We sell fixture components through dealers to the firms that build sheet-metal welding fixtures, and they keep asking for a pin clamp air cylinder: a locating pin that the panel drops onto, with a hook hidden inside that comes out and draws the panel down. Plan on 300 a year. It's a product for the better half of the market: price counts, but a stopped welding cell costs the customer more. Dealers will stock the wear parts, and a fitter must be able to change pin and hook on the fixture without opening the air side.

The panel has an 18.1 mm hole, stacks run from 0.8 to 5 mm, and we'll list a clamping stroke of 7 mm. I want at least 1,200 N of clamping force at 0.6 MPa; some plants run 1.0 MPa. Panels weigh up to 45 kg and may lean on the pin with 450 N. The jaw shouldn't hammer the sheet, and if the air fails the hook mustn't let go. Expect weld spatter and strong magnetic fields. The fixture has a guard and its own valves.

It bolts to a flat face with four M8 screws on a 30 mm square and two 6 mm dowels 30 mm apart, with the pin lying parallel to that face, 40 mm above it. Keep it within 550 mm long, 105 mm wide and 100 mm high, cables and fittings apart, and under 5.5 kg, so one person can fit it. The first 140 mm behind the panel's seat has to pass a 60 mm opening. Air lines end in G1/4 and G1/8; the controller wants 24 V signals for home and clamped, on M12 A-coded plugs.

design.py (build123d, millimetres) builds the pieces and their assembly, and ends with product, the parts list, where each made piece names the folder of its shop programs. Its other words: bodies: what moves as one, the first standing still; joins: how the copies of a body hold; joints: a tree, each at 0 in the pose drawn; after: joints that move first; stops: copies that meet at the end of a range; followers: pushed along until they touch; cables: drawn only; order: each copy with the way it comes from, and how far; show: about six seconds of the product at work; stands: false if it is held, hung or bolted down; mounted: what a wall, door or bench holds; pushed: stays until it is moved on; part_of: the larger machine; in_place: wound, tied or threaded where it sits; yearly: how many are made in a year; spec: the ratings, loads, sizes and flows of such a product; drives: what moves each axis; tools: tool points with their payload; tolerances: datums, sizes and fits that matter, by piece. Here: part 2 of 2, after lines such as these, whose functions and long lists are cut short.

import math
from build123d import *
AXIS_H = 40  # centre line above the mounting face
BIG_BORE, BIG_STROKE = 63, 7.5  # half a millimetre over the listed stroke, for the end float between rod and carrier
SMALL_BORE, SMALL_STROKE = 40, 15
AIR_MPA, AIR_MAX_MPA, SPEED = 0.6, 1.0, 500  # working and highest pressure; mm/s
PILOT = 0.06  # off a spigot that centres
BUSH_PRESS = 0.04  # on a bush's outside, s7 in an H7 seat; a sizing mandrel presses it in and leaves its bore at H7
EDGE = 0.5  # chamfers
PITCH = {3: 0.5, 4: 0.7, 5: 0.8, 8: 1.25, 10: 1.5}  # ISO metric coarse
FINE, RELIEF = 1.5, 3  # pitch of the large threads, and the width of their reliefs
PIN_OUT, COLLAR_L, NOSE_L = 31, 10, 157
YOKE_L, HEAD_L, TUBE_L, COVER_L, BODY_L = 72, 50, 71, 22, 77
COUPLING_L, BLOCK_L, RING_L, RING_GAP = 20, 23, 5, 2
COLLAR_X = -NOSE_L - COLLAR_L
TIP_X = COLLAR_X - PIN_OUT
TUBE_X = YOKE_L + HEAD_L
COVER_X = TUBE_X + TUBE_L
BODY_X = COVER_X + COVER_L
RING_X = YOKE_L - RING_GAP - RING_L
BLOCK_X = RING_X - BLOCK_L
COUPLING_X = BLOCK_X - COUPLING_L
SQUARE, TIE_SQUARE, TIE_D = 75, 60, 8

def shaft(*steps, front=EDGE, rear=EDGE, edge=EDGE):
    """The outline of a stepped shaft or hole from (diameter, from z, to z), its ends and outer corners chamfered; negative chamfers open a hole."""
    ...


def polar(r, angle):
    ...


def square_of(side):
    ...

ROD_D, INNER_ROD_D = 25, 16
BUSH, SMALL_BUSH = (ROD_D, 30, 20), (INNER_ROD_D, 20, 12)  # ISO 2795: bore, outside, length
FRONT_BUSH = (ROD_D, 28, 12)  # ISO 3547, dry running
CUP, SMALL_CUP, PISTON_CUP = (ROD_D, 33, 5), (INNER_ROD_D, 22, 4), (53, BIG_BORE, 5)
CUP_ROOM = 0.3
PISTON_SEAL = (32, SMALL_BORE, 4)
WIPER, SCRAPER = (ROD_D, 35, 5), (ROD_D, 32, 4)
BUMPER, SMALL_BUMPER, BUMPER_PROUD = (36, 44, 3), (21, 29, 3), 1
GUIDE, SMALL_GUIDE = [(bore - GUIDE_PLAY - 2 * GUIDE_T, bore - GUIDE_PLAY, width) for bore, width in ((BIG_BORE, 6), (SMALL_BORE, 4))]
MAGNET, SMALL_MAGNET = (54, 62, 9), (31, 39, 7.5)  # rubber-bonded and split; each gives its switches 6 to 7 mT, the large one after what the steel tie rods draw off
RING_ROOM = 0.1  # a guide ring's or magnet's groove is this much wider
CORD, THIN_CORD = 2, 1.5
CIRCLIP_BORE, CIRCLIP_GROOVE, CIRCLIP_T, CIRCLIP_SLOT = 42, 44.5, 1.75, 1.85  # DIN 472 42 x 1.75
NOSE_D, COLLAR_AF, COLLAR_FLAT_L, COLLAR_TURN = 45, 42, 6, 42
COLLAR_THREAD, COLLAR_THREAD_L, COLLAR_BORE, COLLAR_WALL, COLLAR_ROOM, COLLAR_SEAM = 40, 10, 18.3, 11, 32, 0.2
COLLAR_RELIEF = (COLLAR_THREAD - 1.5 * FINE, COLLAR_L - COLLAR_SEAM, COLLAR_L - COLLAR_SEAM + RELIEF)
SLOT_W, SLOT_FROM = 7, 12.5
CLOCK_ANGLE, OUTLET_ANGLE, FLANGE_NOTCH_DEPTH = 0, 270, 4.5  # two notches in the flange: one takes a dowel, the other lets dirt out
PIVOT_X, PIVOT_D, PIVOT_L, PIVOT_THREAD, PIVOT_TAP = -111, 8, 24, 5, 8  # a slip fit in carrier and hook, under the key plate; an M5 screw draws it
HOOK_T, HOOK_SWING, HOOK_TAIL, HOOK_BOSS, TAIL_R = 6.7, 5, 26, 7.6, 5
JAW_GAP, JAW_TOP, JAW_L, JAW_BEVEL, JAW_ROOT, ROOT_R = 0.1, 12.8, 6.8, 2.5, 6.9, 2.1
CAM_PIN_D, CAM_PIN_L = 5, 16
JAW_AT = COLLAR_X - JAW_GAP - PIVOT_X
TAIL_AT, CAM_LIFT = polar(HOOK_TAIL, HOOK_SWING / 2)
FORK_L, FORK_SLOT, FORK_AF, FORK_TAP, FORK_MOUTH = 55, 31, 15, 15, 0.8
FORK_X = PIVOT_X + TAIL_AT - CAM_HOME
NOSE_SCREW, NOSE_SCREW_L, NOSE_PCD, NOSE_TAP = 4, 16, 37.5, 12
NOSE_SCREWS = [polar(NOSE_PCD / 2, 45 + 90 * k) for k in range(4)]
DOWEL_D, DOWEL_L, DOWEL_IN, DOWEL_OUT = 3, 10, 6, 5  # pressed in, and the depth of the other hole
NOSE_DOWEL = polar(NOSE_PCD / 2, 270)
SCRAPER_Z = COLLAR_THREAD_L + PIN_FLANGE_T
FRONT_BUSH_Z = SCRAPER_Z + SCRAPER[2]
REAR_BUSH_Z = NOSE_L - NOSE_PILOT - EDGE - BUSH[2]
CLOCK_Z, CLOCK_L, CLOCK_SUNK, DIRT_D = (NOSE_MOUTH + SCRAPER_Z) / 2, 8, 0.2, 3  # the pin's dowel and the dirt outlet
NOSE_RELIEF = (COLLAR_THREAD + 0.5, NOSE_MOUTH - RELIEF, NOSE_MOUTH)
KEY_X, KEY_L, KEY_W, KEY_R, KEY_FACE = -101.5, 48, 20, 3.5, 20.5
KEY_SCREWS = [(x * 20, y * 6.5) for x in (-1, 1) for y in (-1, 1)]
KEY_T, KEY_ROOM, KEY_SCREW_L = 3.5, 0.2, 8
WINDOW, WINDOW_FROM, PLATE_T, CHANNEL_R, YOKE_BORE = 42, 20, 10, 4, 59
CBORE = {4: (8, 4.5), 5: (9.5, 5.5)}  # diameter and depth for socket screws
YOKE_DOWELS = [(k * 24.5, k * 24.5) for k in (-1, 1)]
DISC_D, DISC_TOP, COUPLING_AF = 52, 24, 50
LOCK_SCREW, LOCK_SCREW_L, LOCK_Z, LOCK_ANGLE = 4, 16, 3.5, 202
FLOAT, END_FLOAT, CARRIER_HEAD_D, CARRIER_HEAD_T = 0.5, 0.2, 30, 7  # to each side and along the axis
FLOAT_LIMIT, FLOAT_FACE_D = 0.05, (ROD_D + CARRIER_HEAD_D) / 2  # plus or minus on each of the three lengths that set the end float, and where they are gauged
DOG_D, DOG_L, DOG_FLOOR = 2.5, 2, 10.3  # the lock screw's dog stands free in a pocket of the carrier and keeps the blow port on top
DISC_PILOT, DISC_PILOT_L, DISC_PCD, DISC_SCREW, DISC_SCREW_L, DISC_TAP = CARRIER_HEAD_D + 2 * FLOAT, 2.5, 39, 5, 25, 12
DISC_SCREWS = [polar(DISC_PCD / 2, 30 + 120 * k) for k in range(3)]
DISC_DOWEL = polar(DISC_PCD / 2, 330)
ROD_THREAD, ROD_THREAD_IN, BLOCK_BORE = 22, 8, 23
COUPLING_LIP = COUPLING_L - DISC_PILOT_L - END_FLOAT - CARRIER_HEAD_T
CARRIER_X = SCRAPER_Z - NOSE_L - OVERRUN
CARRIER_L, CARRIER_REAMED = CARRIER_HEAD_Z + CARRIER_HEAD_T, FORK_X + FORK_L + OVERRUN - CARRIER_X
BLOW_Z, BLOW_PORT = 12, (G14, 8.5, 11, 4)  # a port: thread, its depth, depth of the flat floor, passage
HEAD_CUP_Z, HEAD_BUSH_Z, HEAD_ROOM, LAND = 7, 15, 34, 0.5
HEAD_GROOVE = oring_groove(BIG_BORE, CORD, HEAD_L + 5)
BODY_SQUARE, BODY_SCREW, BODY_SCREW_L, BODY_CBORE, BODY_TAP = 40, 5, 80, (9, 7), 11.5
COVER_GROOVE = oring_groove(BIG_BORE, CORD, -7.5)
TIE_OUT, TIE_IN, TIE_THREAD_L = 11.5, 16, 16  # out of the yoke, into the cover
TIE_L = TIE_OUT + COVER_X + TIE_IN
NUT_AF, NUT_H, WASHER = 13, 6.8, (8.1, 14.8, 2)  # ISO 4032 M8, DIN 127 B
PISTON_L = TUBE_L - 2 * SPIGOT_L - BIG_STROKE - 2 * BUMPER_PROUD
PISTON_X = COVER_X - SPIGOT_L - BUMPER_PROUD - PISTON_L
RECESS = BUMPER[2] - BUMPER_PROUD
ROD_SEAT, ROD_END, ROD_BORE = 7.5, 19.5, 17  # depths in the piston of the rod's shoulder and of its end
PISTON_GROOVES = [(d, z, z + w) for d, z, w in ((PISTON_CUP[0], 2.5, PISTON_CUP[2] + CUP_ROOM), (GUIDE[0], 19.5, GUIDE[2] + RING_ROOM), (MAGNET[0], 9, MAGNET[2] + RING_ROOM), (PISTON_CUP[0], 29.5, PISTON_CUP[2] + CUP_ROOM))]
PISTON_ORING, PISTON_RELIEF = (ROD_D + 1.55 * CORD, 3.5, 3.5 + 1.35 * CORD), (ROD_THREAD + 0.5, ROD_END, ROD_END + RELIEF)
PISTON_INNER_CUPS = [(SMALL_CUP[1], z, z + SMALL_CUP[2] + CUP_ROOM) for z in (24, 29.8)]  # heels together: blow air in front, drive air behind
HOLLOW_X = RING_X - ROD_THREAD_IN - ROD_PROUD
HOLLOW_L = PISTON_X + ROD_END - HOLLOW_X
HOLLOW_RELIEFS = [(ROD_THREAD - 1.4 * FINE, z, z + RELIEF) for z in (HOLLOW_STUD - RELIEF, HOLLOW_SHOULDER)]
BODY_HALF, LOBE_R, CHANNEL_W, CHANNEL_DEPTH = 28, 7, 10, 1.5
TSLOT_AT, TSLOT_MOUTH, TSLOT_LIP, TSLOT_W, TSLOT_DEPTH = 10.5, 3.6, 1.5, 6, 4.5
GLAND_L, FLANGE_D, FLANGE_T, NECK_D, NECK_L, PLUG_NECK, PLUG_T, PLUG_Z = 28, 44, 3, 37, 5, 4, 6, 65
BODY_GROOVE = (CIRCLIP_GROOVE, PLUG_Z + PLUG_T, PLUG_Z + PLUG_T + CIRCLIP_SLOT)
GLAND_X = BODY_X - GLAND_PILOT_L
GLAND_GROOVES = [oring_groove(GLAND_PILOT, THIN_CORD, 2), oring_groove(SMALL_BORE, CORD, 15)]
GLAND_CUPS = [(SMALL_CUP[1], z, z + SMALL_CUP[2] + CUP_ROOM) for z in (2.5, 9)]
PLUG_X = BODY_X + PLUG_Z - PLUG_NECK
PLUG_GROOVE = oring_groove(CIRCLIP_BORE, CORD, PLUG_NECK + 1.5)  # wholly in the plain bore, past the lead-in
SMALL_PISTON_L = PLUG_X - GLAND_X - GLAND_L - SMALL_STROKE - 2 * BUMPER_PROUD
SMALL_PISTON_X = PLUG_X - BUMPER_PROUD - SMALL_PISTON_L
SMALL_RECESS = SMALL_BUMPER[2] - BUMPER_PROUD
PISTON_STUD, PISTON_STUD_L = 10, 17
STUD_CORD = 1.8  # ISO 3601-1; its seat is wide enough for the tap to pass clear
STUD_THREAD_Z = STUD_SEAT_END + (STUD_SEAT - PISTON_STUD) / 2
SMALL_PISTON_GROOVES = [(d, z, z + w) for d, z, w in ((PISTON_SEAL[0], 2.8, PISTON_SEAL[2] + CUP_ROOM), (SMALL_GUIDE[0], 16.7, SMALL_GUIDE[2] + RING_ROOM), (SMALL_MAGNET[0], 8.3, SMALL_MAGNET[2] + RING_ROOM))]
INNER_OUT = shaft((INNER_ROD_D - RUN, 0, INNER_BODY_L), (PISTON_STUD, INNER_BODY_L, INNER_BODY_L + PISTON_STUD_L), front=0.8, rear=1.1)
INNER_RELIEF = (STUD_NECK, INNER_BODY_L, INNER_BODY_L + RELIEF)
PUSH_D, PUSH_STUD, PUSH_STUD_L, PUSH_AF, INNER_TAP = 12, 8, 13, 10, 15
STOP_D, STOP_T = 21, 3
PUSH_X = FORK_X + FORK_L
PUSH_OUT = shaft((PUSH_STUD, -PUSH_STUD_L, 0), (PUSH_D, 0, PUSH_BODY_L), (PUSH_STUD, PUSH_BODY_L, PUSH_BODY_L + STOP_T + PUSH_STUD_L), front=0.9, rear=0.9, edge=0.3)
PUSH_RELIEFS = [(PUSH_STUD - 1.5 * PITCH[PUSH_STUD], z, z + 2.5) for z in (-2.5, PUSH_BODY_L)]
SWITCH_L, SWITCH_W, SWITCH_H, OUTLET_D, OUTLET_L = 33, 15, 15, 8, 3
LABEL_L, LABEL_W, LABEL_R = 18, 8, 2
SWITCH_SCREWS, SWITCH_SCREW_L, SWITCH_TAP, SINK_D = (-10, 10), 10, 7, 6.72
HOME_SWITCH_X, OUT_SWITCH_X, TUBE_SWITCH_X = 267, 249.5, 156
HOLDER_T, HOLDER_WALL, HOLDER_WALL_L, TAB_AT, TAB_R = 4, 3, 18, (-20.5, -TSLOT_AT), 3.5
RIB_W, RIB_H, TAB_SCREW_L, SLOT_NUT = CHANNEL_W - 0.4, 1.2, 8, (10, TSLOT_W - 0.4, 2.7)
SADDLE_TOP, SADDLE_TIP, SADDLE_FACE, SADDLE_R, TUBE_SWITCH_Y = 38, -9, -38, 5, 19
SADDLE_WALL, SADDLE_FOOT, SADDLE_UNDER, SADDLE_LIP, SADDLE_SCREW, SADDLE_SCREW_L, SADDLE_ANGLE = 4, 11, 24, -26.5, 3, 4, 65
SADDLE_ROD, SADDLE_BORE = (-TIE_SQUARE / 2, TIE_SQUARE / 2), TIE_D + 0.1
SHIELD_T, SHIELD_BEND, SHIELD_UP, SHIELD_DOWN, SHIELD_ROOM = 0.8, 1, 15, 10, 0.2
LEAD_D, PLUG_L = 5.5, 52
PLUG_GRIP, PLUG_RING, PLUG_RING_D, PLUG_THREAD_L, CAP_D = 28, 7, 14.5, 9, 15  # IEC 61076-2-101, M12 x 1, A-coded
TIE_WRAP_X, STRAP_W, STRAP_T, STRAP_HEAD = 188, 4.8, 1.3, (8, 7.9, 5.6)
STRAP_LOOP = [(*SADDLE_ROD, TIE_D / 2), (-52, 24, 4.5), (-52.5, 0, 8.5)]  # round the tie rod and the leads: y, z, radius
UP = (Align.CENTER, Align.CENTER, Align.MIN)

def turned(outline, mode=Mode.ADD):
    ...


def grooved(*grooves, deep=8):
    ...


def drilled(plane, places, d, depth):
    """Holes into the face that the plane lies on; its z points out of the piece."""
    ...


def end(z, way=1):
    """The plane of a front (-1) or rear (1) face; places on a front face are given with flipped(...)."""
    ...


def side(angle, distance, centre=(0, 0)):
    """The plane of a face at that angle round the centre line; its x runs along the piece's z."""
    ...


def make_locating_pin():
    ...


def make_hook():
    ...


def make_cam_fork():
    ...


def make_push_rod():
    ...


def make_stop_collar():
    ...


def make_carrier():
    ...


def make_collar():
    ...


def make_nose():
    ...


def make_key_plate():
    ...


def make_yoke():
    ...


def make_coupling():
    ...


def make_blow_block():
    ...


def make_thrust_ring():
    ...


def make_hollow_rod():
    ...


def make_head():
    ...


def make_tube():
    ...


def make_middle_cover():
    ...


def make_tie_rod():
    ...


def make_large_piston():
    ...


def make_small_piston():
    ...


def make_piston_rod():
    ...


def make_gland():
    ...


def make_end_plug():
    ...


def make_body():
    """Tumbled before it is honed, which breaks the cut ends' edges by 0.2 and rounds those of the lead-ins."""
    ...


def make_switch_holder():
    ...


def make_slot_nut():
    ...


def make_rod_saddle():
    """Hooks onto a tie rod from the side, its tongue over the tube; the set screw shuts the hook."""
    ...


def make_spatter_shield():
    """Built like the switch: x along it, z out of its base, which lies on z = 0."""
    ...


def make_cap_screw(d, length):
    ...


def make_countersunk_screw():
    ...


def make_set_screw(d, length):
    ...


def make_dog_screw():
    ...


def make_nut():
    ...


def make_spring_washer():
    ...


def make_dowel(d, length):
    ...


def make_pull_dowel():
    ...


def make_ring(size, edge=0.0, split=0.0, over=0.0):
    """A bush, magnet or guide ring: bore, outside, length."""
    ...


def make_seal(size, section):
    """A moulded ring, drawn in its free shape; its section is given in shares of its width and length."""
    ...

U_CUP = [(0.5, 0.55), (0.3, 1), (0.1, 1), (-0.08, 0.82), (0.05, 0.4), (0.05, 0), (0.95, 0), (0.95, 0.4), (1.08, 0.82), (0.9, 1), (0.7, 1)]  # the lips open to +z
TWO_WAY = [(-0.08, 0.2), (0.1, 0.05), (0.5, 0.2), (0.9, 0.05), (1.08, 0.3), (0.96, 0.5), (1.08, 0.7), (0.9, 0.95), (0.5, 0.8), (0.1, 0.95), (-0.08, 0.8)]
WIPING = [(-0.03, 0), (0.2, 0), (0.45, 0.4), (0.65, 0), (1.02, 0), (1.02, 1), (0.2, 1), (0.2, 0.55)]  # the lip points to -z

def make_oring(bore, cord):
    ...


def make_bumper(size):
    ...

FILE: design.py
def make_circlip():
    outer, lug, width, eye, gap = CIRCLIP_GROOVE / 2, 5.9, 4.1, 2.5, 7.1
    with BuildPart() as ring:
        with BuildSketch():
            Circle(outer)
            with Locations((0, -0.2 * width)):
                Circle(outer - 0.8 * width, mode=Mode.SUBTRACT)
            with Locations(*((k * (gap / 2 + eye), lug / 2 + 0.9 - outer) for k in (-1, 1))):
                Circle(lug / 2)
                Circle(eye / 2, mode=Mode.SUBTRACT)
            Circle(outer, mode=Mode.INTERSECT)
            Rectangle(gap, 2 * outer, align=(Align.CENTER, Align.MAX), mode=Mode.SUBTRACT)
        extrude(amount=CIRCLIP_T)
    return ring.part


def make_switch():
    with BuildPart() as switch:
        Box(SWITCH_L, SWITCH_W, SWITCH_H, align=UP)
        fillet(switch.edges().group_by(Axis.Z)[-1] + switch.edges().filter_by(Axis.Z), 0.8)
        with BuildSketch(Plane.XY.offset(SWITCH_H)):
            RectangleRounded(LABEL_L, LABEL_W, LABEL_R)
        extrude(amount=-0.6, mode=Mode.SUBTRACT)
        drilled(end(SWITCH_H), [(3 - LABEL_L / 2, 0)], 3, 2)  # the lamp's window
        with Locations(Plane((SWITCH_L / 2, 0, SWITCH_H / 2), z_dir=(1, 0, 0))):
            Cylinder(OUTLET_D / 2, OUTLET_L, align=UP)
        drilled(end(0, -1), [(x, 0) for x in SWITCH_SCREWS], 3, SWITCH_TAP)
    return switch.part


def make_plug_body():
    mouth = PLUG_GRIP + PLUG_RING + PLUG_THREAD_L
    with BuildPart() as plug:
        turned([(8, 0), (10.5, 11), (11.5, 11.5), (12, 20), (13.5, 25), (13.5, PLUG_GRIP), (10, PLUG_GRIP), (10, mouth)])
        grooved(*((7, z, z + 1.2) for z in (2, 5, 8)))  # the bend relief, and the webs across it
        with Locations((0, 0, 1.5)):
            Box(1.2, 8.2, 8.2, align=UP)
            Box(8.2, 1.2, 8.2, align=UP)
        grooved(*((d, z, z + 0.6) for d, z in ((11.7, 21.5), (12.2, 23.2), (12.7, 24.9))))  # ribs for the fingers
        drilled(end(mouth), [(0, 0)], 8.4, PLUG_THREAD_L)
        with Locations((0, 0, mouth - PLUG_THREAD_L)):
            with PolarLocations(2.5, 4, 45):
                Cylinder(0.5, 6, align=UP)
            with Locations((0, 4)):  # the A key
                Box(1.2, 1.4, PLUG_THREAD_L, align=UP)
    return plug.part


def make_plug_ring():
    with BuildPart() as ring:
        turned(shaft((PLUG_RING_D, 0, PLUG_RING), (12, PLUG_RING, PLUG_RING + PLUG_THREAD_L), edge=0.4))
        drilled(end(0, -1), [(0, 0)], 10, PLUG_RING + PLUG_THREAD_L)
        with PolarLocations(PLUG_RING_D / 2, 30):  # the knurl
            Box(0.5, 0.5, PLUG_RING, align=UP, mode=Mode.SUBTRACT)
    return ring.part


def make_dust_cap():
    length = PLUG_L - PLUG_GRIP - PLUG_RING
    with BuildPart() as cap:
        turned([(CAP_D - 0.5, 0), (CAP_D, 1), (CAP_D, length - 6), (CAP_D - 3, length - 2), (3, length)])
        fillet(cap.edges().filter_by(GeomType.CIRCLE).filter_by(lambda e: length - 7 < e.center().Z < length - 1), 4)
        drilled(end(0, -1), [(0, 0)], 11.8, PLUG_THREAD_L + 2)
    return cap.part


def make_cable_tie():
    def loop(grow):
        corners = []
        for (y0, z0, r0), (y1, z1, r1) in zip(STRAP_LOOP, STRAP_LOOP[1:] + STRAP_LOOP[:1]):
            angle = math.degrees(math.atan2(z1 - z0, y1 - y0) - math.acos((r0 - r1) / math.hypot(y1 - y0, z1 - z0)))
            corners += [Vector(y, z) + Vector(polar(r + grow, angle)) for y, z, r in ((y0, z0, r0), (y1, z1, r1))]
        with BuildSketch() as face:
            with BuildLine():
                for k in (0, 2, 4):
                    run = Line(corners[k], corners[k + 1])
                    TangentArc(corners[k + 1], corners[(k + 2) % 6], tangent=run % 1)
            make_face()
        return face.sketch

    y, z, r = STRAP_LOOP[-1]
    with BuildPart() as tie:
        extrude(loop(STRAP_T), STRAP_W / 2, both=True)
        with Locations(Location((y, z, 0), (0, 0, 235))), Locations((r + STRAP_HEAD[2] / 2, 0)):
            Box(STRAP_HEAD[2], STRAP_HEAD[0], STRAP_HEAD[1])
            with Locations((STRAP_HEAD[2] / 2, 0)):
                Box(STRAP_HEAD[2], 2 * STRAP_T, STRAP_W + 0.6, mode=Mode.SUBTRACT)
        extrude(loop(0), STRAP_W, both=True, mode=Mode.SUBTRACT)
    return tie.part


# ---- places in the product
def at(x, place=(0, 0), turn=0):
    """On the centre line or beside it, z rearward."""
    return Location(Plane((x, place[0], AXIS_H + place[1]), (0, 1, 0), (1, 0, 0))) * Rot(0, 0, turn)


def back(x, place=(0, 0), turn=0):
    """The same, z forward."""
    return at(x, place, turn) * Rot(180, 0, 0)


def near(x, y, z=0):
    """On the near side, z toward the viewer."""
    return Pos(x, -y, AXIS_H + z) * Rot(90, 0, 0)


def point(x, y=0, z=0):
    return [x, y, AXIS_H + z]


def middle_of(groove):
    return (groove[1] + groove[2]) / 2


HOLDERS = [Pos(HOME_SWITCH_X, 0, AXIS_H + BODY_HALF), near(OUT_SWITCH_X, BODY_HALF)]
SWITCHES = [*(place * Pos(0, 0, HOLDER_T) for place in HOLDERS), near(TUBE_SWITCH_X, SHIELD_T - SADDLE_FACE, TUBE_SWITCH_Y)]

# The coiled leads, from each switch to its plug: x, y and height over the centre line. The last point is the plug's tail, and the plug points along the way given.
LEADS = [([(299, -2, 34), (308, -12, 21), (303, -26, 11), (289, -43, 11), (272, -53, 10), (257, -55, 5), (240, -55, -3), (214, -55, -6), (188, -55, -4), (170, -56, -9), (150, -57, -14), (129, -56, -6), (116, -52, 13), (118, -47, 32),
           (133, -45, 41), (148, -49, 40), (161, -58, 35), (175, -59, 25), (188, -55, 15), (216, -51, 0), (241, -49, -15), (262, -47, -27), (288, -44, -33), (309, -48, -30), (316, -55, -10), (292, -61, 7), (259, -63, 10), (218, -62, 6), (188, -57, 3), (164, -52, 0), (138, -46, -6), (115, -43, -15)], (-46, -6, -17.5)),
         ([(284, -39, 0), (297, -45, -6), (300, -55, -20), (286, -60, -30), (264, -60, -24), (244, -60, -10), (228, -62, 0), (205, -62, 19), (188, -52, 25), (173, -52, 39), (154, -51, 47), (137, -55, 41), (129, -60, 22), (138, -62, 6), (158, -60, 1), (175, -54, 4), (188, -50, 10), (200, -51, 17)], (50, -2, 10)),
         ([(188, -45, 10), (200, -44, -2), (216, -44, -13), (239, -44, -24), (262, -52, -30), (283, -52, -29), (294, -52, -15), (290, -53, 4), (277, -52, 22), (257, -47, 36), (237, -44, 41), (218, -43, 32), (196, -43, 13), (176, -45, -3), (152, -48, -10), (131, -55, -17), (114, -66, -22)], (-38, -32, -12))]
PLUGS = [Location(Plane(point(*way[-1]), z_dir=heading)) for way, heading in LEADS]


def lead(switch, way, heading):
    start = (switch * Pos(SWITCH_L / 2 + OUTLET_L, 0, SWITCH_H / 2)).position
    points = [start, *(Vector(point(*p)) for p in way)]
    ways = [Vector(1, 0, 0), *((b - p).normalized() + (p - a).normalized() for a, p, b in zip(points, points[1:], points[2:])), Vector(heading)]
    return {"d": LEAD_D, "finish": "#6c7274 plastic", "through": [["frame", list(p), list(w.normalized())] for p, w in zip(points, ways)]}


if __name__ == "__main__":
    bush, small_cup, piston_cup = make_ring(BUSH, EDGE, over=BUSH_PRESS), make_seal(SMALL_CUP, U_CUP), make_seal(PISTON_CUP, U_CUP)
    bumper, small_bumper, dowel, tube_oring = make_bumper(BUMPER), make_bumper(SMALL_BUMPER), make_dowel(DOWEL_D, DOWEL_L), make_oring(59, CORD)
    tie_rod, nut, washer = make_tie_rod(), make_nut(), make_spring_washer()
    small_screw, nose_screw, disc_screw, body_screw = make_cap_screw(3, KEY_SCREW_L), make_cap_screw(NOSE_SCREW, NOSE_SCREW_L), make_cap_screw(DISC_SCREW, DISC_SCREW_L), make_cap_screw(BODY_SCREW, BODY_SCREW_L)
    switch, holder, slot_nut, switch_screw = make_switch(), make_switch_holder(), make_slot_nut(), make_countersunk_screw()
    plug_body, plug_ring, dust_cap = make_plug_body(), make_plug_ring(), make_dust_cap()
    assembly = Compound(children=[
        at(YOKE_L) * make_head(),  # Head-1
        at(0) * make_yoke(),  # Yoke-1
        at(-NOSE_L) * make_nose(),  # Nose-1
        at(COLLAR_X, turn=COLLAR_TURN) * make_collar(),  # Collar-1
        near(KEY_X, KEY_FACE - KEY_T) * Rot(180, 0, 0) * make_key_plate(),  # Key plate-1
        at(TUBE_X) * make_tube(),  # Tube-1
        at(COVER_X) * make_middle_cover(),  # Middle cover-1
        at(BODY_X) * make_body(),  # Body-1
        at(GLAND_X) * make_gland(),  # Gland-1
        at(PLUG_X) * make_end_plug(),  # End plug-1
        at(BODY_X + BODY_GROOVE[1]) * make_circlip(),  # Circlip-1
        *[at(-TIE_OUT, place) * tie_rod for place in square_of(TIE_SQUARE)],  # Tie rod
        *[back(0, place) * washer for place in square_of(TIE_SQUARE)],  # Spring washer
        *[back(-WASHER[2], place, 10) * nut for place in square_of(TIE_SQUARE)],  # Nut
        *[at(PLATE_T - CBORE[NOSE_SCREW][1], place) * nose_screw for place in NOSE_SCREWS],  # Nose screw
        *[near(KEY_X + x, KEY_FACE, z) * small_screw for x, z in KEY_SCREWS],  # Key screw
        *[at(BODY_X + BODY_L - BODY_CBORE[1], place) * body_screw for place in square_of(BODY_SQUARE)],  # Body screw
        *[at(x - DOWEL_IN, place) * dowel for x, place in ((0, NOSE_DOWEL), *((YOKE_L, p) for p in YOKE_DOWELS))],  # Dowel
        back(BLOCK_X + DOWEL_IN, DISC_DOWEL) * dowel,  # Dowel-4
        at(CLOCK_Z - NOSE_L) * Location(side(CLOCK_ANGLE, NOSE_D / 2 - CLOCK_SUNK - CLOCK_L)) * make_dowel(DOWEL_D, CLOCK_L),  # Clocking dowel-1
        at(FRONT_BUSH_Z - NOSE_L) * make_ring(FRONT_BUSH, 0.3, over=BUSH_PRESS),  # Front bush-1
        *[at(x) * bush for x in (REAR_BUSH_Z - NOSE_L, YOKE_L + HEAD_BUSH_Z)],  # Bush
        at(GLAND_X + GLAND_L - SMALL_BUSH[2]) * make_ring(SMALL_BUSH, EDGE, over=BUSH_PRESS),  # Gland bush-1
        at(SCRAPER_Z - NOSE_L) * make_seal(SCRAPER, WIPING),  # Scraper-1
        at(YOKE_L) * make_seal(WIPER, WIPING),  # Wiper-1
        at(YOKE_L + HEAD_CUP_Z) * make_seal(CUP, U_CUP),  # Rod seal-1
        back(GLAND_X + GLAND_CUPS[0][2]) * small_cup,  # Inner rod seal-1
        at(GLAND_X + GLAND_CUPS[1][1]) * small_cup,  # Inner rod seal-2
        at(PISTON_X + PISTON_INNER_CUPS[1][1]) * small_cup,  # Inner rod seal-3
        back(PISTON_X + PISTON_INNER_CUPS[0][2]) * small_cup,  # Inner rod seal-4
        *[at(x) * tube_oring for x in (YOKE_L + middle_of(HEAD_GROOVE), COVER_X + middle_of(COVER_GROOVE))],  # Tube O-ring
        at(GLAND_X + middle_of(GLAND_GROOVES[0])) * make_oring(27, THIN_CORD),  # Pilot O-ring-1
        at(GLAND_X + middle_of(GLAND_GROOVES[1])) * make_oring(36, CORD),  # Gland O-ring-1
        at(PLUG_X + middle_of(PLUG_GROOVE)) * make_oring(38, CORD),  # Plug O-ring-1
        at(TIP_X) * make_locating_pin(),  # Locating pin-1
        at(CARRIER_X) * make_carrier(),  # Carrier-1
        near(PIVOT_X, -PIVOT_L / 2) * make_pull_dowel(),  # Pivot dowel-1
        at(COUPLING_X) * make_coupling(),  # Coupling-1
        at(COUPLING_X + LOCK_Z) * Location(side(LOCK_ANGLE, DOG_FLOOR + FLOAT + LOCK_SCREW_L)) * make_dog_screw(),  # Lock screw-1
        *[back(COUPLING_X + CBORE[DISC_SCREW][1], place) * disc_screw for place in DISC_SCREWS],  # Coupling screw
        at(BLOCK_X) * make_blow_block(),  # Blow block-1
        at(RING_X) * make_thrust_ring(),  # Thrust ring-1
        at(HOLLOW_X) * make_hollow_rod(),  # Hollow rod-1
        at(PISTON_X) * make_large_piston(),  # Large piston-1
        at(PISTON_X + middle_of(PISTON_ORING)) * make_oring(24.5, CORD),  # Rod O-ring-1
        back(PISTON_X + PISTON_GROOVES[0][2]) * piston_cup,  # Piston cup-1
        at(PISTON_X + PISTON_GROOVES[3][1]) * piston_cup,  # Piston cup-2
        at(PISTON_X + PISTON_GROOVES[1][1] + RING_ROOM / 2) * make_ring(GUIDE, split=2),  # Large guide ring-1
        at(PISTON_X + PISTON_GROOVES[2][1] + RING_ROOM / 2) * make_ring(MAGNET, split=0.5),  # Large magnet-1
        back(PISTON_X + RECESS) * bumper,  # Large bumper-1
        at(PISTON_X + PISTON_L - RECESS) * bumper,  # Large bumper-2
        near(PIVOT_X, 0) * Rot(0, 0, HOOK_SWING) * Pos(0, 0, -HOOK_T / 2) * make_hook(),  # Hook-1
        near(PIVOT_X + TAIL_AT, -CAM_PIN_L / 2, CAM_LIFT) * make_dowel(CAM_PIN_D, CAM_PIN_L),  # Cam dowel-1
        at(FORK_X) * make_cam_fork(),  # Cam fork-1
        at(PUSH_X) * make_push_rod(),  # Push rod-1
        at(HOLLOW_X - STOP_T) * make_stop_collar(),  # Stop collar-1
        at(HOLLOW_X) * make_piston_rod(),  # Piston rod-1
        at(HOLLOW_X + middle_of(INNER_RELIEF)) * make_oring(7.5, STUD_CORD),  # Stud O-ring-1
        at(SMALL_PISTON_X) * make_small_piston(),  # Small piston-1
        at(SMALL_PISTON_X + SMALL_PISTON_GROOVES[0][1] + CUP_ROOM / 2) * make_seal(PISTON_SEAL, TWO_WAY),  # Piston seal-1
        at(SMALL_PISTON_X + SMALL_PISTON_GROOVES[1][1] + RING_ROOM / 2) * make_ring(SMALL_GUIDE, split=2),  # Small guide ring-1
        at(SMALL_PISTON_X + SMALL_PISTON_GROOVES[2][1] + RING_ROOM / 2) * make_ring(SMALL_MAGNET, split=0.5),  # Small magnet-1
        back(SMALL_PISTON_X + SMALL_RECESS) * small_bumper,  # Small bumper-1
        at(SMALL_PISTON_X + SMALL_PISTON_L - SMALL_RECESS) * small_bumper,  # Small bumper-2
        *[place * switch for place in SWITCHES],  # Switch
        *[place * holder for place in HOLDERS],  # Switch holder
        *[place * Pos(*TAB_AT, -TSLOT_LIP) * slot_nut for place in HOLDERS],  # Slot nut
        *[place * Pos(*TAB_AT, HOLDER_T) * small_screw for place in HOLDERS],  # Holder screw
        *[place * Pos(x, 0, -grip) * Rot(180, 0, 0) * switch_screw for place, grip in zip(SWITCHES, (HOLDER_T + RIB_H, HOLDER_T + RIB_H, SHIELD_T + SADDLE_WALL)) for x in SWITCH_SCREWS],  # Switch screw
        at(TUBE_SWITCH_X - SWITCH_L / 2) * make_rod_saddle(),  # Rod saddle-1
        at(TUBE_SWITCH_X, SADDLE_ROD) * Location(side(SADDLE_ANGLE, TIE_D / 2 + SADDLE_SCREW_L)) * make_set_screw(SADDLE_SCREW, SADDLE_SCREW_L),  # Saddle screw-1
        SWITCHES[2] * make_spatter_shield(),  # Spatter shield-1
        *[place * plug_body for place in PLUGS],  # Plug body
        *[place * Pos(0, 0, PLUG_GRIP) * plug_ring for place in PLUGS],  # Plug ring
        *[place * Pos(0, 0, PLUG_GRIP + PLUG_RING) * dust_cap for place in PLUGS],  # Dust cap
        at(TIE_WRAP_X) * make_cable_tie(),  # Cable tie-1
    ])


def made(name, material, finish, *threads):
    return {name: {"folder": name.lower().replace(" ", "_"), "material": material, "finish": finish, **({"threads": list(threads)} if threads else {})}}


def bought(name, what, material=None, finish=None, **more):
    return {name: {"bought": what, **({"material": material} if material else {}), **({"finish": finish} if finish else {}), **more}}


def thread(male, d, z0, z1, pitch=None, place=(0, 0)):
    return {"male": male, "d": d, "pitch": pitch or PITCH[d], "from": [*place, z0], "to": [*place, z1]}


def sized(size):
    return " x ".join(f"{v:g}" for v in size)


def copies(name, *numbers):
    return [f"{name}-{n}" for n in numbers]


def put(names, way, travel, **more):
    return {"put": names if isinstance(names, list) else [names], "from": way, "travel": travel, **more}


def sprung(*names):
    """Rubber rings and split rings are opened or folded into their grooves."""
    return [{"put": [name], "in_place": "opened"} for name in names]


def float_face(z):
    return {"at": [FLOAT_FACE_D / 2, 0, z], "place": FLOAT_LIMIT}


def force(mpa, bore, rod):
    return round(mpa * math.pi / 4 * (bore**2 - rod**2))


FRONT, REAR, TOP, UNDER, NEAR, FAR = [-1, 0, 0], [1, 0, 0], [0, 0, 1], [0, 0, -1], [0, -1, 0], [0, 1, 0]
AL, AL_PROFILE, STEEL, CASE_STEEL, NBR = "aluminium 6061-T6", "aluminium 6063-T6", "steel C45", "case-hardening steel 16MnCr5", "rubber NBR"
DARK, BRIGHT, YELLOW_ZINC = "#4d4f50 anodised aluminium", "anodised aluminium", "#d8d29a zinc-plated steel"
JAW = list((near(PIVOT_X, 0) * Rot(0, 0, HOOK_SWING) * Pos(JAW_AT, (COLLAR_BORE / 2 + JAW_TOP) / 2)).position)  # where the panel bears, on the stowed hook

product = {
    "name": "Two-stage pin clamp air cylinder, 63 x 7.5 and 40 x 15",
    "yearly": 300,
    "part_of": "sheet-metal welding fixture",  # whose guard keeps hands from the hook and from the yoke's open windows
    "stands": False,
    "mounted": ["Head-1"],
    "pieces": {
        **made("Head", AL, "#4f4e47 anodised aluminium"),
        **made("Yoke", AL, DARK),
        **made("Nose", AL, DARK, thread(False, COLLAR_THREAD, 0, NOSE_RELIEF[1], FINE)),
        **made("Collar", STEEL, "nickel", thread(True, COLLAR_THREAD, COLLAR_RELIEF[2], COLLAR_L + COLLAR_THREAD_L, FINE)),
        **made("Key plate", STEEL, "#4a4c4d phosphated steel"),
        **made("Tube", AL_PROFILE, BRIGHT),
        **made("Middle cover", AL, BRIGHT, *(thread(False, TIE_D, 0, COVER_L, place=p) for p in square_of(TIE_SQUARE))),
        **made("Body", AL_PROFILE, BRIGHT),
        **made("Gland", AL, "aluminium"),
        **made("End plug", AL, BRIGHT),
        **made("Tie rod", STEEL, "zinc steel", thread(True, TIE_D, 0, TIE_THREAD_L), thread(True, TIE_D, TIE_L - TIE_THREAD_L, TIE_L)),
        **made("Locating pin", CASE_STEEL, "polished steel"),
        **made("Carrier", STEEL, "blackened steel"),
        **made("Coupling", AL, "#3c3e40 anodised aluminium",
               {**thread(False, LOCK_SCREW, LOCK_Z, LOCK_Z, place=polar(DISC_D / 2, LOCK_ANGLE)), "to": [*polar(ROD_D / 2 + FLOAT, LOCK_ANGLE), LOCK_Z]}),
        **made("Blow block", AL, "#d6d4c2 anodised aluminium", thread(False, ROD_THREAD, BLOCK_L - ROD_THREAD_IN, BLOCK_L, FINE)),
        **made("Thrust ring", STEEL, "nickel"),
        **made("Hollow rod", STEEL, "chrome", thread(True, ROD_THREAD, 0, HOLLOW_RELIEFS[0][1], FINE), thread(True, ROD_THREAD, HOLLOW_RELIEFS[1][2], HOLLOW_L, FINE)),
        **made("Large piston", AL, "aluminium", thread(False, ROD_THREAD, ROD_SEAT, ROD_END, FINE)),
        **made("Hook", "alloy steel 42CrMo4", "blackened steel"),
        **made("Cam fork", CASE_STEEL, "ground steel", thread(False, PUSH_STUD, FORK_L - FORK_TAP, FORK_L)),
        **made("Push rod", STEEL, "blackened steel", thread(True, PUSH_STUD, -PUSH_STUD_L, PUSH_RELIEFS[0][1]), thread(True, PUSH_STUD, PUSH_RELIEFS[1][2], PUSH_OUT[-1][1])),
        **made("Stop collar", STEEL, "blackened steel"),
        **made("Piston rod", STEEL, "chrome", thread(False, PUSH_STUD, 0, INNER_TAP), thread(True, PISTON_STUD, INNER_RELIEF[2], INNER_OUT[-1][1])),
        **made("Small piston", AL, "aluminium", thread(False, PISTON_STUD, STUD_THREAD_Z, SMALL_PISTON_L - SMALL_RECESS)),
        **made("Switch holder", AL, BRIGHT),
        **made("Slot nut", "stainless steel 303", "stainless steel"),
        **made("Rod saddle", AL, BRIGHT),
        **made("Spatter shield", "stainless steel 304", "stainless steel"),
        **bought("Circlip", "bore circlip DIN 472 42 x 1.75, groove 44.5 x 1.85", "spring steel", "blackened spring steel", grams=5.4),
        **bought("Spring washer", "spring lock washer M8, DIN 127 B, 8.1 x 14.8 x 2", "spring steel", YELLOW_ZINC, grams=1.6),
        **bought("Nut", f"ISO4032 M{TIE_D}", finish=YELLOW_ZINC),
        **bought("Nose screw", f"ISO4762 M{NOSE_SCREW}x{NOSE_SCREW_L}"),
        **bought("Key screw", f"ISO4762 M3x{KEY_SCREW_L}", finish=YELLOW_ZINC),
        **bought("Holder screw", f"ISO4762 M3x{TAB_SCREW_L}", finish=YELLOW_ZINC),
        **bought("Body screw", f"ISO4762 M{BODY_SCREW}x{BODY_SCREW_L}", "stainless steel 304", "stainless steel"),  # A2-70, which leaves the small magnet's field to the switches
        **bought("Coupling screw", f"ISO4762 M{DISC_SCREW}x{DISC_SCREW_L}"),
        **bought("Switch screw", f"ISO10642 M3x{SWITCH_SCREW_L}"),

        **bought("Lock screw", f"set screw with dog point M{LOCK_SCREW} x {LOCK_SCREW_L}, ISO 4028, socket 2", "steel", YELLOW_ZINC, threads=[thread(True, LOCK_SCREW, DOG_L - LOCK_SCREW_L, 0)]),
        **bought("Saddle screw", f"ISO4026 M{SADDLE_SCREW}x{SADDLE_SCREW_L}"),
        **bought("Dowel", f"hardened dowel pin {DOWEL_D} m6 x {DOWEL_L}, steel, ISO 8734", "hardened steel, 60 HRC", "ground steel"),
        **bought("Pivot dowel", f"hardened dowel pin {PIVOT_D} m6 x {PIVOT_L} with a thread for drawing it, steel, ISO 8735", "hardened steel, 60 HRC", "ground steel"),
        **bought("Clocking dowel", f"hardened dowel pin {DOWEL_D} m6 x {CLOCK_L}, steel, ISO 8734", "hardened steel, 60 HRC", "ground steel"),
        **bought("Cam dowel", f"hardened dowel pin {CAM_PIN_D} m6 x {CAM_PIN_L}, steel, ISO 8734", "hardened steel, 60 HRC", "ground steel"),
        **bought("Bush", f"sintered bronze bush {sized(BUSH)}, ISO 2795", "sintered bronze", "bronze"),
        **bought("Front bush", f"wrapped composite bush {sized(FRONT_BUSH)}, ISO 3547", "steel, lined with bronze and PTFE", "bronze"),
        **bought("Gland bush", f"sintered bronze bush {sized(SMALL_BUSH)}, ISO 2795", "sintered bronze", "bronze"),
        **bought("Scraper", f"rod scraper {sized(SCRAPER)}, in a steel press-in case", "polyurethane rubber", "blue rubber"),
        **bought("Wiper", f"rod wiper {sized(WIPER)}, in a steel press-in case", "polyurethane rubber", "blue rubber"),
        **bought("Rod seal", f"pneumatic rod seal {sized(CUP)}, NBR U-cup, 16 bar", NBR, "black rubber"),
        **bought("Inner rod seal", f"pneumatic rod seal {sized(SMALL_CUP)}, NBR U-cup, 16 bar", NBR, "black rubber"),
        **bought("Piston cup", f"pneumatic piston seal {sized(PISTON_CUP)}, NBR U-cup, 16 bar", NBR, "black rubber"),
        **bought("Piston seal", f"pneumatic piston seal {sized(PISTON_SEAL)}, NBR, double-acting lips, 16 bar", NBR, "black rubber"),
        **bought("Tube O-ring", "ORING 59x2", NBR),
        **bought("Pilot O-ring", "ORING 27x1.5", NBR),
        **bought("Gland O-ring", "ORING 36x2", NBR),
        **bought("Plug O-ring", "ORING 38x2", NBR),
        **bought("Rod O-ring", "ORING 24.5x2", NBR),
        **bought("Stud O-ring", "ORING 7.5x1.8", NBR),
        **bought("Large guide ring", f"split piston guide band {sized(GUIDE)}", "acetal (POM)", "white plastic", flexible=True),
        **bought("Small guide ring", f"split piston guide band {sized(SMALL_GUIDE)}", "acetal (POM)", "white plastic", flexible=True),
        **bought("Large magnet", f"split piston magnet band {sized(MAGNET)}, NdFeB in NBR, 0.55 T", NBR, "#3a3230 rubber", grams=33),
        **bought("Small magnet", f"split piston magnet band {sized(SMALL_MAGNET)}, NdFeB in NBR, 0.55 T", NBR, "#3a3230 rubber", grams=17),
        **bought("Large bumper", f"cylinder bumper ring {sized(BUMPER)}", "polyurethane rubber", "#d8c890 rubber"),
        **bought("Small bumper", f"cylinder bumper ring {sized(SMALL_BUMPER)}", "polyurethane rubber", "#d8c890 rubber"),
        **bought("Switch", "magnetic cylinder sensor, weld-field immune, 2-wire, 24 V DC 50 mA, switching at 4.5 mT 3 mm over its base, with lamp, potted in a stainless case", "stainless steel 304", "stainless steel", grams=25,
                 threads=[thread(False, 3, 0, SWITCH_TAP, place=(x, 0)) for x in SWITCH_SCREWS]),
        **bought("Plug body", "moulded cable plug M12 A, 4 pins, straight, 250 V, 4 A", "PVC", "#303234 plastic", grams=6),
        **bought("Plug ring", "moulded cable plug M12 A, 4 pins, straight, 250 V, 4 A", "brass, nickel plated", "nickel", grams=7),
        **bought("Dust cap", "push-on dust cap for M12 plugs", "TPE", "#c4b45c plastic"),
        **bought("Cable tie", "black nylon cable tie, 4.8 wide, closed round the leads and a tie rod", "pa66", "black plastic", grams=1.45),
    },
    "bodies": {
        "frame": ["Head-1"],
        "carrier": ["Carrier-1", "Pivot dowel-1", "Coupling-1", "Lock screw-1", *copies("Coupling screw", 1, 2, 3), "Dowel-4", "Blow block-1", "Thrust ring-1", "Hollow rod-1", "Large piston-1",
                "Rod O-ring-1", *copies("Inner rod seal", 3, 4), *copies("Piston cup", 1, 2), "Large guide ring-1", "Large magnet-1", *copies("Large bumper", 1, 2)],
        "rod": ["Cam fork-1", "Push rod-1", "Stop collar-1", "Piston rod-1", "Stud O-ring-1", "Small piston-1", "Piston seal-1", "Small guide ring-1", "Small magnet-1", *copies("Small bumper", 1, 2)],
        "hook": ["Hook-1", "Cam dowel-1"],
    },
    "joins": [
        *([a, b, "press"] for a, b in (("Front bush-1", "Nose-1"), ("Bush-1", "Nose-1"), ("Bush-2", "Head-1"), ("Gland bush-1", "Gland-1"), ("Scraper-1", "Nose-1"), ("Wiper-1", "Head-1"),
                                       ("Dowel-1", "Nose-1"), ("Dowel-2", "Yoke-1"), ("Dowel-3", "Yoke-1"), ("Dowel-4", "Blow block-1"), ("Clocking dowel-1", "Nose-1"), ("Cam dowel-1", "Hook-1"))),
        *([f"{size} bumper-{n}", f"{size} piston-1", "snap"] for size in ("Large", "Small") for n in (1, 2)),
        *([f"Dust cap-{n}", f"Plug ring-{n}", "press"] for n in (1, 2, 3)),
        ["Circlip-1", "Body-1", "snap"],
        ["Cable tie-1", "Tie rod-2", "tie"],  # a closed strap, locked by the ratchet in its head
    ],
    "joints": [
        {"name": "rod", "type": "slide", "on": "frame", "moves": "rod", "at": point(SMALL_PISTON_X), "axis": FRONT, "range": [0, SMALL_STROKE]},
        # The hollow rod pushes the stop collar ahead of it, so the inner rod is out by at least as much as the carrier; given as "after"
        {"name": "clamp", "type": "slide", "on": "frame", "moves": "carrier", "at": point(PISTON_X), "axis": FRONT, "range": [0, BIG_STROKE], "after": {"rod": BIG_STROKE}},
        {"name": "hook", "type": "hinge", "on": "carrier", "moves": "hook", "at": point(PIVOT_X), "axis": FAR, "range": [0, HOOK_SWING + 0.2]},  # the cam's play lets it swing a little past its place
    ],
    "followers": [{"joint": "hook", "between": ["Cam dowel-1", "Cam fork-1"], "pushed": True}],
    "stops": [
        {"joint": "clamp", "at": 0, "between": ["Large bumper-2", "Middle cover-1"]},
        {"joint": "clamp", "at": BIG_STROKE, "between": ["Large bumper-1", "Head-1"]},
        {"joint": "rod", "at": 0, "between": ["Small bumper-2", "End plug-1"]},
        {"joint": "rod", "at": SMALL_STROKE, "between": ["Small bumper-1", "Gland-1"]},
    ],
    "drives": [
        {"joint": "clamp", "by": ["Tube-1", "Large piston-1"], "rated": force(AIR_MPA, BIG_BORE, ROD_D), "peak": force(AIR_MAX_MPA, BIG_BORE, ROD_D), "speed": SPEED},
        {"joint": "rod", "by": ["Body-1", "Small piston-1"], "rated": force(AIR_MPA, SMALL_BORE, INNER_ROD_D), "peak": force(AIR_MAX_MPA, SMALL_BORE, INNER_ROD_D), "speed": SPEED},
    ],
    # The hook swings only while it is lifted clear of the work; it holds the work on the cam's dwell, where it is locked to the carrier and asks nothing of the rod.
    "tools": [{"on": "Carrier-1", "at": point(COLLAR_X), "payload_kg": 45}],
    # Supply: air at 0.6 MPa from the fixture's two 5/2 valves (head and cover ports: clamp; body ports: rod) and its blow valve (block port).
    # The fixture's stop button works its dump valve. One rail: 24 V DC from the fixture's input card, 50 mA at most a switch.
    # Each lead has two cores, to pins 1 and 4 of its plug: Switch-1 (rod home) to Plug 1, Switch-2 (rod out) to Plug 2, Switch-3 (clamp down) to Plug 3.
    # Switch-3 is on with up to 3 mm under the jaw (5.7 mT or more) and off with the hook lifted (3.5 mT); for a thicker stack it slides forward on its tie rod.
    # The body's switches see 6 mT or more at their end of the stroke and 3.5 at most at the middle position. Clamped is Switch-2 and Switch-3 on; home is Switch-1 and Switch-3 on.
    "cables": [lead(switch, *way) for switch, way in zip(SWITCHES, LEADS)],
    # Seals pass threads on a sleeve. All threads take medium threadlocker, but for the sprung nuts and the switches' clamping screws
    # The lock screw is run in until it holds the carrier against the opposite side of the coupling, and backed off by a turn and a half, so that the carrier floats both ways.
    # Pin and hook go in last and are changed on the fixture, with the cylinder shut: the collar frees the pin, the key plate and the pivot dowel free the hook.
    "order": [
        {"group": "piston rod", "steps": [{"put": ["Piston rod-1"]}, *sprung("Stud O-ring-1")]},
        {"group": "small piston", "steps": [
            {"put": ["Small piston-1"]}, *sprung("Piston seal-1", "Small guide ring-1", "Small magnet-1"),
            put("Small bumper-1", FRONT, 10), put("Small bumper-2", REAR, 10), put("@piston rod", FRONT, 25)]},
        {"group": "large piston", "steps": [
            {"put": ["Large piston-1"]}, *sprung("Rod O-ring-1", "Inner rod seal-3", "Inner rod seal-4", "Piston cup-1", "Piston cup-2", "Large guide ring-1", "Large magnet-1"),
            put("Large bumper-1", FRONT, 10), put("Large bumper-2", REAR, 10), put("Hollow rod-1", FRONT, 30)]},
        {"group": "gland", "steps": [{"put": ["Gland-1"]}, put("Gland bush-1", REAR, 20), *sprung("Inner rod seal-1", "Inner rod seal-2", "Pilot O-ring-1", "Gland O-ring-1")]},
        {"group": "end plug", "steps": [{"put": ["End plug-1"]}, *sprung("Plug O-ring-1")]},
        {"group": "cover", "steps": [{"put": ["Middle cover-1"]}, *sprung("Tube O-ring-2")]},
        {"group": "head", "steps": [{"put": ["Head-1"]}, put("Bush-2", REAR, 55), *sprung("Rod seal-1", "Tube O-ring-1"), put("Wiper-1", FRONT, 10)]},
        {"group": "tube switch", "steps": [{"put": ["Switch-3"]}, put("Spatter shield-1", TOP, 30), put("Rod saddle-1", FAR, 20), put(copies("Switch screw", 5, 6), FAR, 40)]},
        {"group": "top switch", "steps": [{"put": ["Switch holder-1"]}, put("Switch-1", TOP, 20), put(copies("Switch screw", 1, 2), UNDER, 15)]},
        {"group": "side switch", "steps": [{"put": ["Switch holder-2"]}, put("Switch-2", NEAR, 20), put(copies("Switch screw", 3, 4), FAR, 15)]},
        {"group": "block", "steps": [{"put": ["Blow block-1"]}, put("Dowel-4", FRONT, 12)]},
        {"group": "fork", "steps": [{"put": ["Cam fork-1"]}, put("Push rod-1", REAR, 15), put("Stop collar-1", REAR, 20)]},
        {"group": "hook", "steps": [{"put": ["Hook-1"]}, put("Cam dowel-1", NEAR, 20)]},
        {"group": "carrier", "steps": [{"put": ["Carrier-1"]}, put("Coupling-1", FRONT, 190), put("Lock screw-1", [0, *polar(1, LOCK_ANGLE)], 20)]},
        {"group": "nose", "steps": [
            {"put": ["Nose-1"]}, put("Front bush-1", FRONT, 40), put("Scraper-1", FRONT, 30), put("Clocking dowel-1", FAR, 12), put("Bush-1", REAR, 30), put("Dowel-1", REAR, 12), put("Yoke-1", REAR, 15),
            put(copies("Nose screw", 1, 2, 3, 4), REAR, 90), put(copies("Dowel", 2, 3), REAR, 12)]},
        {"put": ["Body-1"]},
        put("@small piston", FRONT, 70), put("@gland", FRONT, 190),
        put("@cover", FRONT, 170), put(copies("Body screw", 1, 2, 3, 4), REAR, 95),
        put("Tube-1", FRONT, 145), put("@large piston", FRONT, 135), put(copies("Tie rod", 1, 2, 3, 4), FRONT, 230),
        put("@head", FRONT, 155), put("Thrust ring-1", FRONT, 90), put("@block", FRONT, 85), put("@fork", FRONT, 90),
        put("@end plug", REAR, 25), put("Circlip-1", REAR, 15), put("@carrier", FRONT, 140), put(copies("Coupling screw", 1, 2, 3), FRONT, 30),
        put("@nose", FRONT, 230), put(copies("Spring washer", 1, 2, 3, 4), FRONT, 15), put(copies("Nut", 1, 2, 3, 4), FRONT, 15),
        put("@hook", FRONT, 85), put("Pivot dowel-1", NEAR, 40), put("Key plate-1", NEAR, 15), put(copies("Key screw", 1, 2, 3, 4), NEAR, 12),
        put("Locating pin-1", FRONT, 40), put("Collar-1", FRONT, 60),
        put("@tube switch", NEAR, 40), put("Saddle screw-1", [0, *polar(1, SADDLE_ANGLE)], 10),
        put(copies("Slot nut", 1, 2), REAR, 70), put("@top switch", TOP, 10), put("Holder screw-1", TOP, 25), put("@side switch", NEAR, 10), put("Holder screw-2", NEAR, 25),
        *(step for n, (_, heading) in enumerate(LEADS, 1) for step in (put([f"Plug body-{n}", f"Plug ring-{n}"], NEAR, 40), put(f"Dust cap-{n}", list(Vector(heading).normalized()), 10))),
        {"put": ["Cable tie-1"], "in_place": "tied"},
    ],
    "show": [
        {"move": {"clamp": BIG_STROKE, "rod": BIG_STROKE}, "seconds": 1},  # lift the hook
        {"move": {"rod": SMALL_STROKE}, "seconds": 1},  # swing the hook out
        {"move": {"clamp": 0}, "seconds": 1},  # clamp
        {"move": {"clamp": BIG_STROKE}, "seconds": 1},  # let go
        {"move": {"rod": BIG_STROKE}, "seconds": 1},  # stow the hook
        {"move": {"clamp": 0, "rod": 0}, "seconds": 1},  # home
    ],
    # The lengths that set the end float: the coupling's recess, the carrier's head and the block's pilot.
    "tolerances": {
        "Coupling": {"features": [float_face(COUPLING_LIP)]},
        "Carrier": {"features": [float_face(CARRIER_L)]},
        "Blow block": {"datums": [[DISC_PCD / 2, 0, 0], [(DISC_PILOT - PILOT) / 2, 0, -DISC_PILOT_L / 2], [*DISC_DOWEL, DOWEL_IN / 2]], "features": [float_face(-DISC_PILOT_L)]},
    },
    "spec": {
        "grams": 4900,
        "volts": 24,
        "mates": [["Head-1", "G1/4"], ["Middle cover-1", "G1/4"], ["Blow block-1", "G1/4"], ["Body-1", "G1/8"]],
        "work": [{"drive": "rod", "by": "fluid", "out": "hook", "travel": HOOK_SWING, "newtons": 500, "rated": force(AIR_MPA, SMALL_BORE, 0)}],
        "loads": [
            *({"in": barrel, "bar": 10 * AIR_MAX_MPA} for barrel in ("Tube-1", "Body-1")),
            {"on": "Collar-1", "newtons": force(AIR_MAX_MPA, BIG_BORE, ROD_D), "way": REAR},
            {"on": "Hook-1", "newtons": force(AIR_MAX_MPA, BIG_BORE, ROD_D), "way": list(Vector(FRONT).rotate(Axis.Y, -HOOK_SWING)), "at": JAW},  # square to the jaw
            {"on": "Carrier-1", "newtons": force(AIR_MAX_MPA, BIG_BORE, ROD_D), "way": FRONT, "at": point(PIVOT_X)},
            {"on": "Locating pin-1", "newtons": 450, "way": FAR, "at": point(COLLAR_X - 3)},
        ],
        "flows": [{"of": "air", "bar": 10 * AIR_MPA, "in": point(BLOCK_X + BLOW_Z, 0, DISC_TOP - 3), "out": point(TIP_X + SLOT_FROM + 2, 0, 4), "bore": 2}],
    },
}
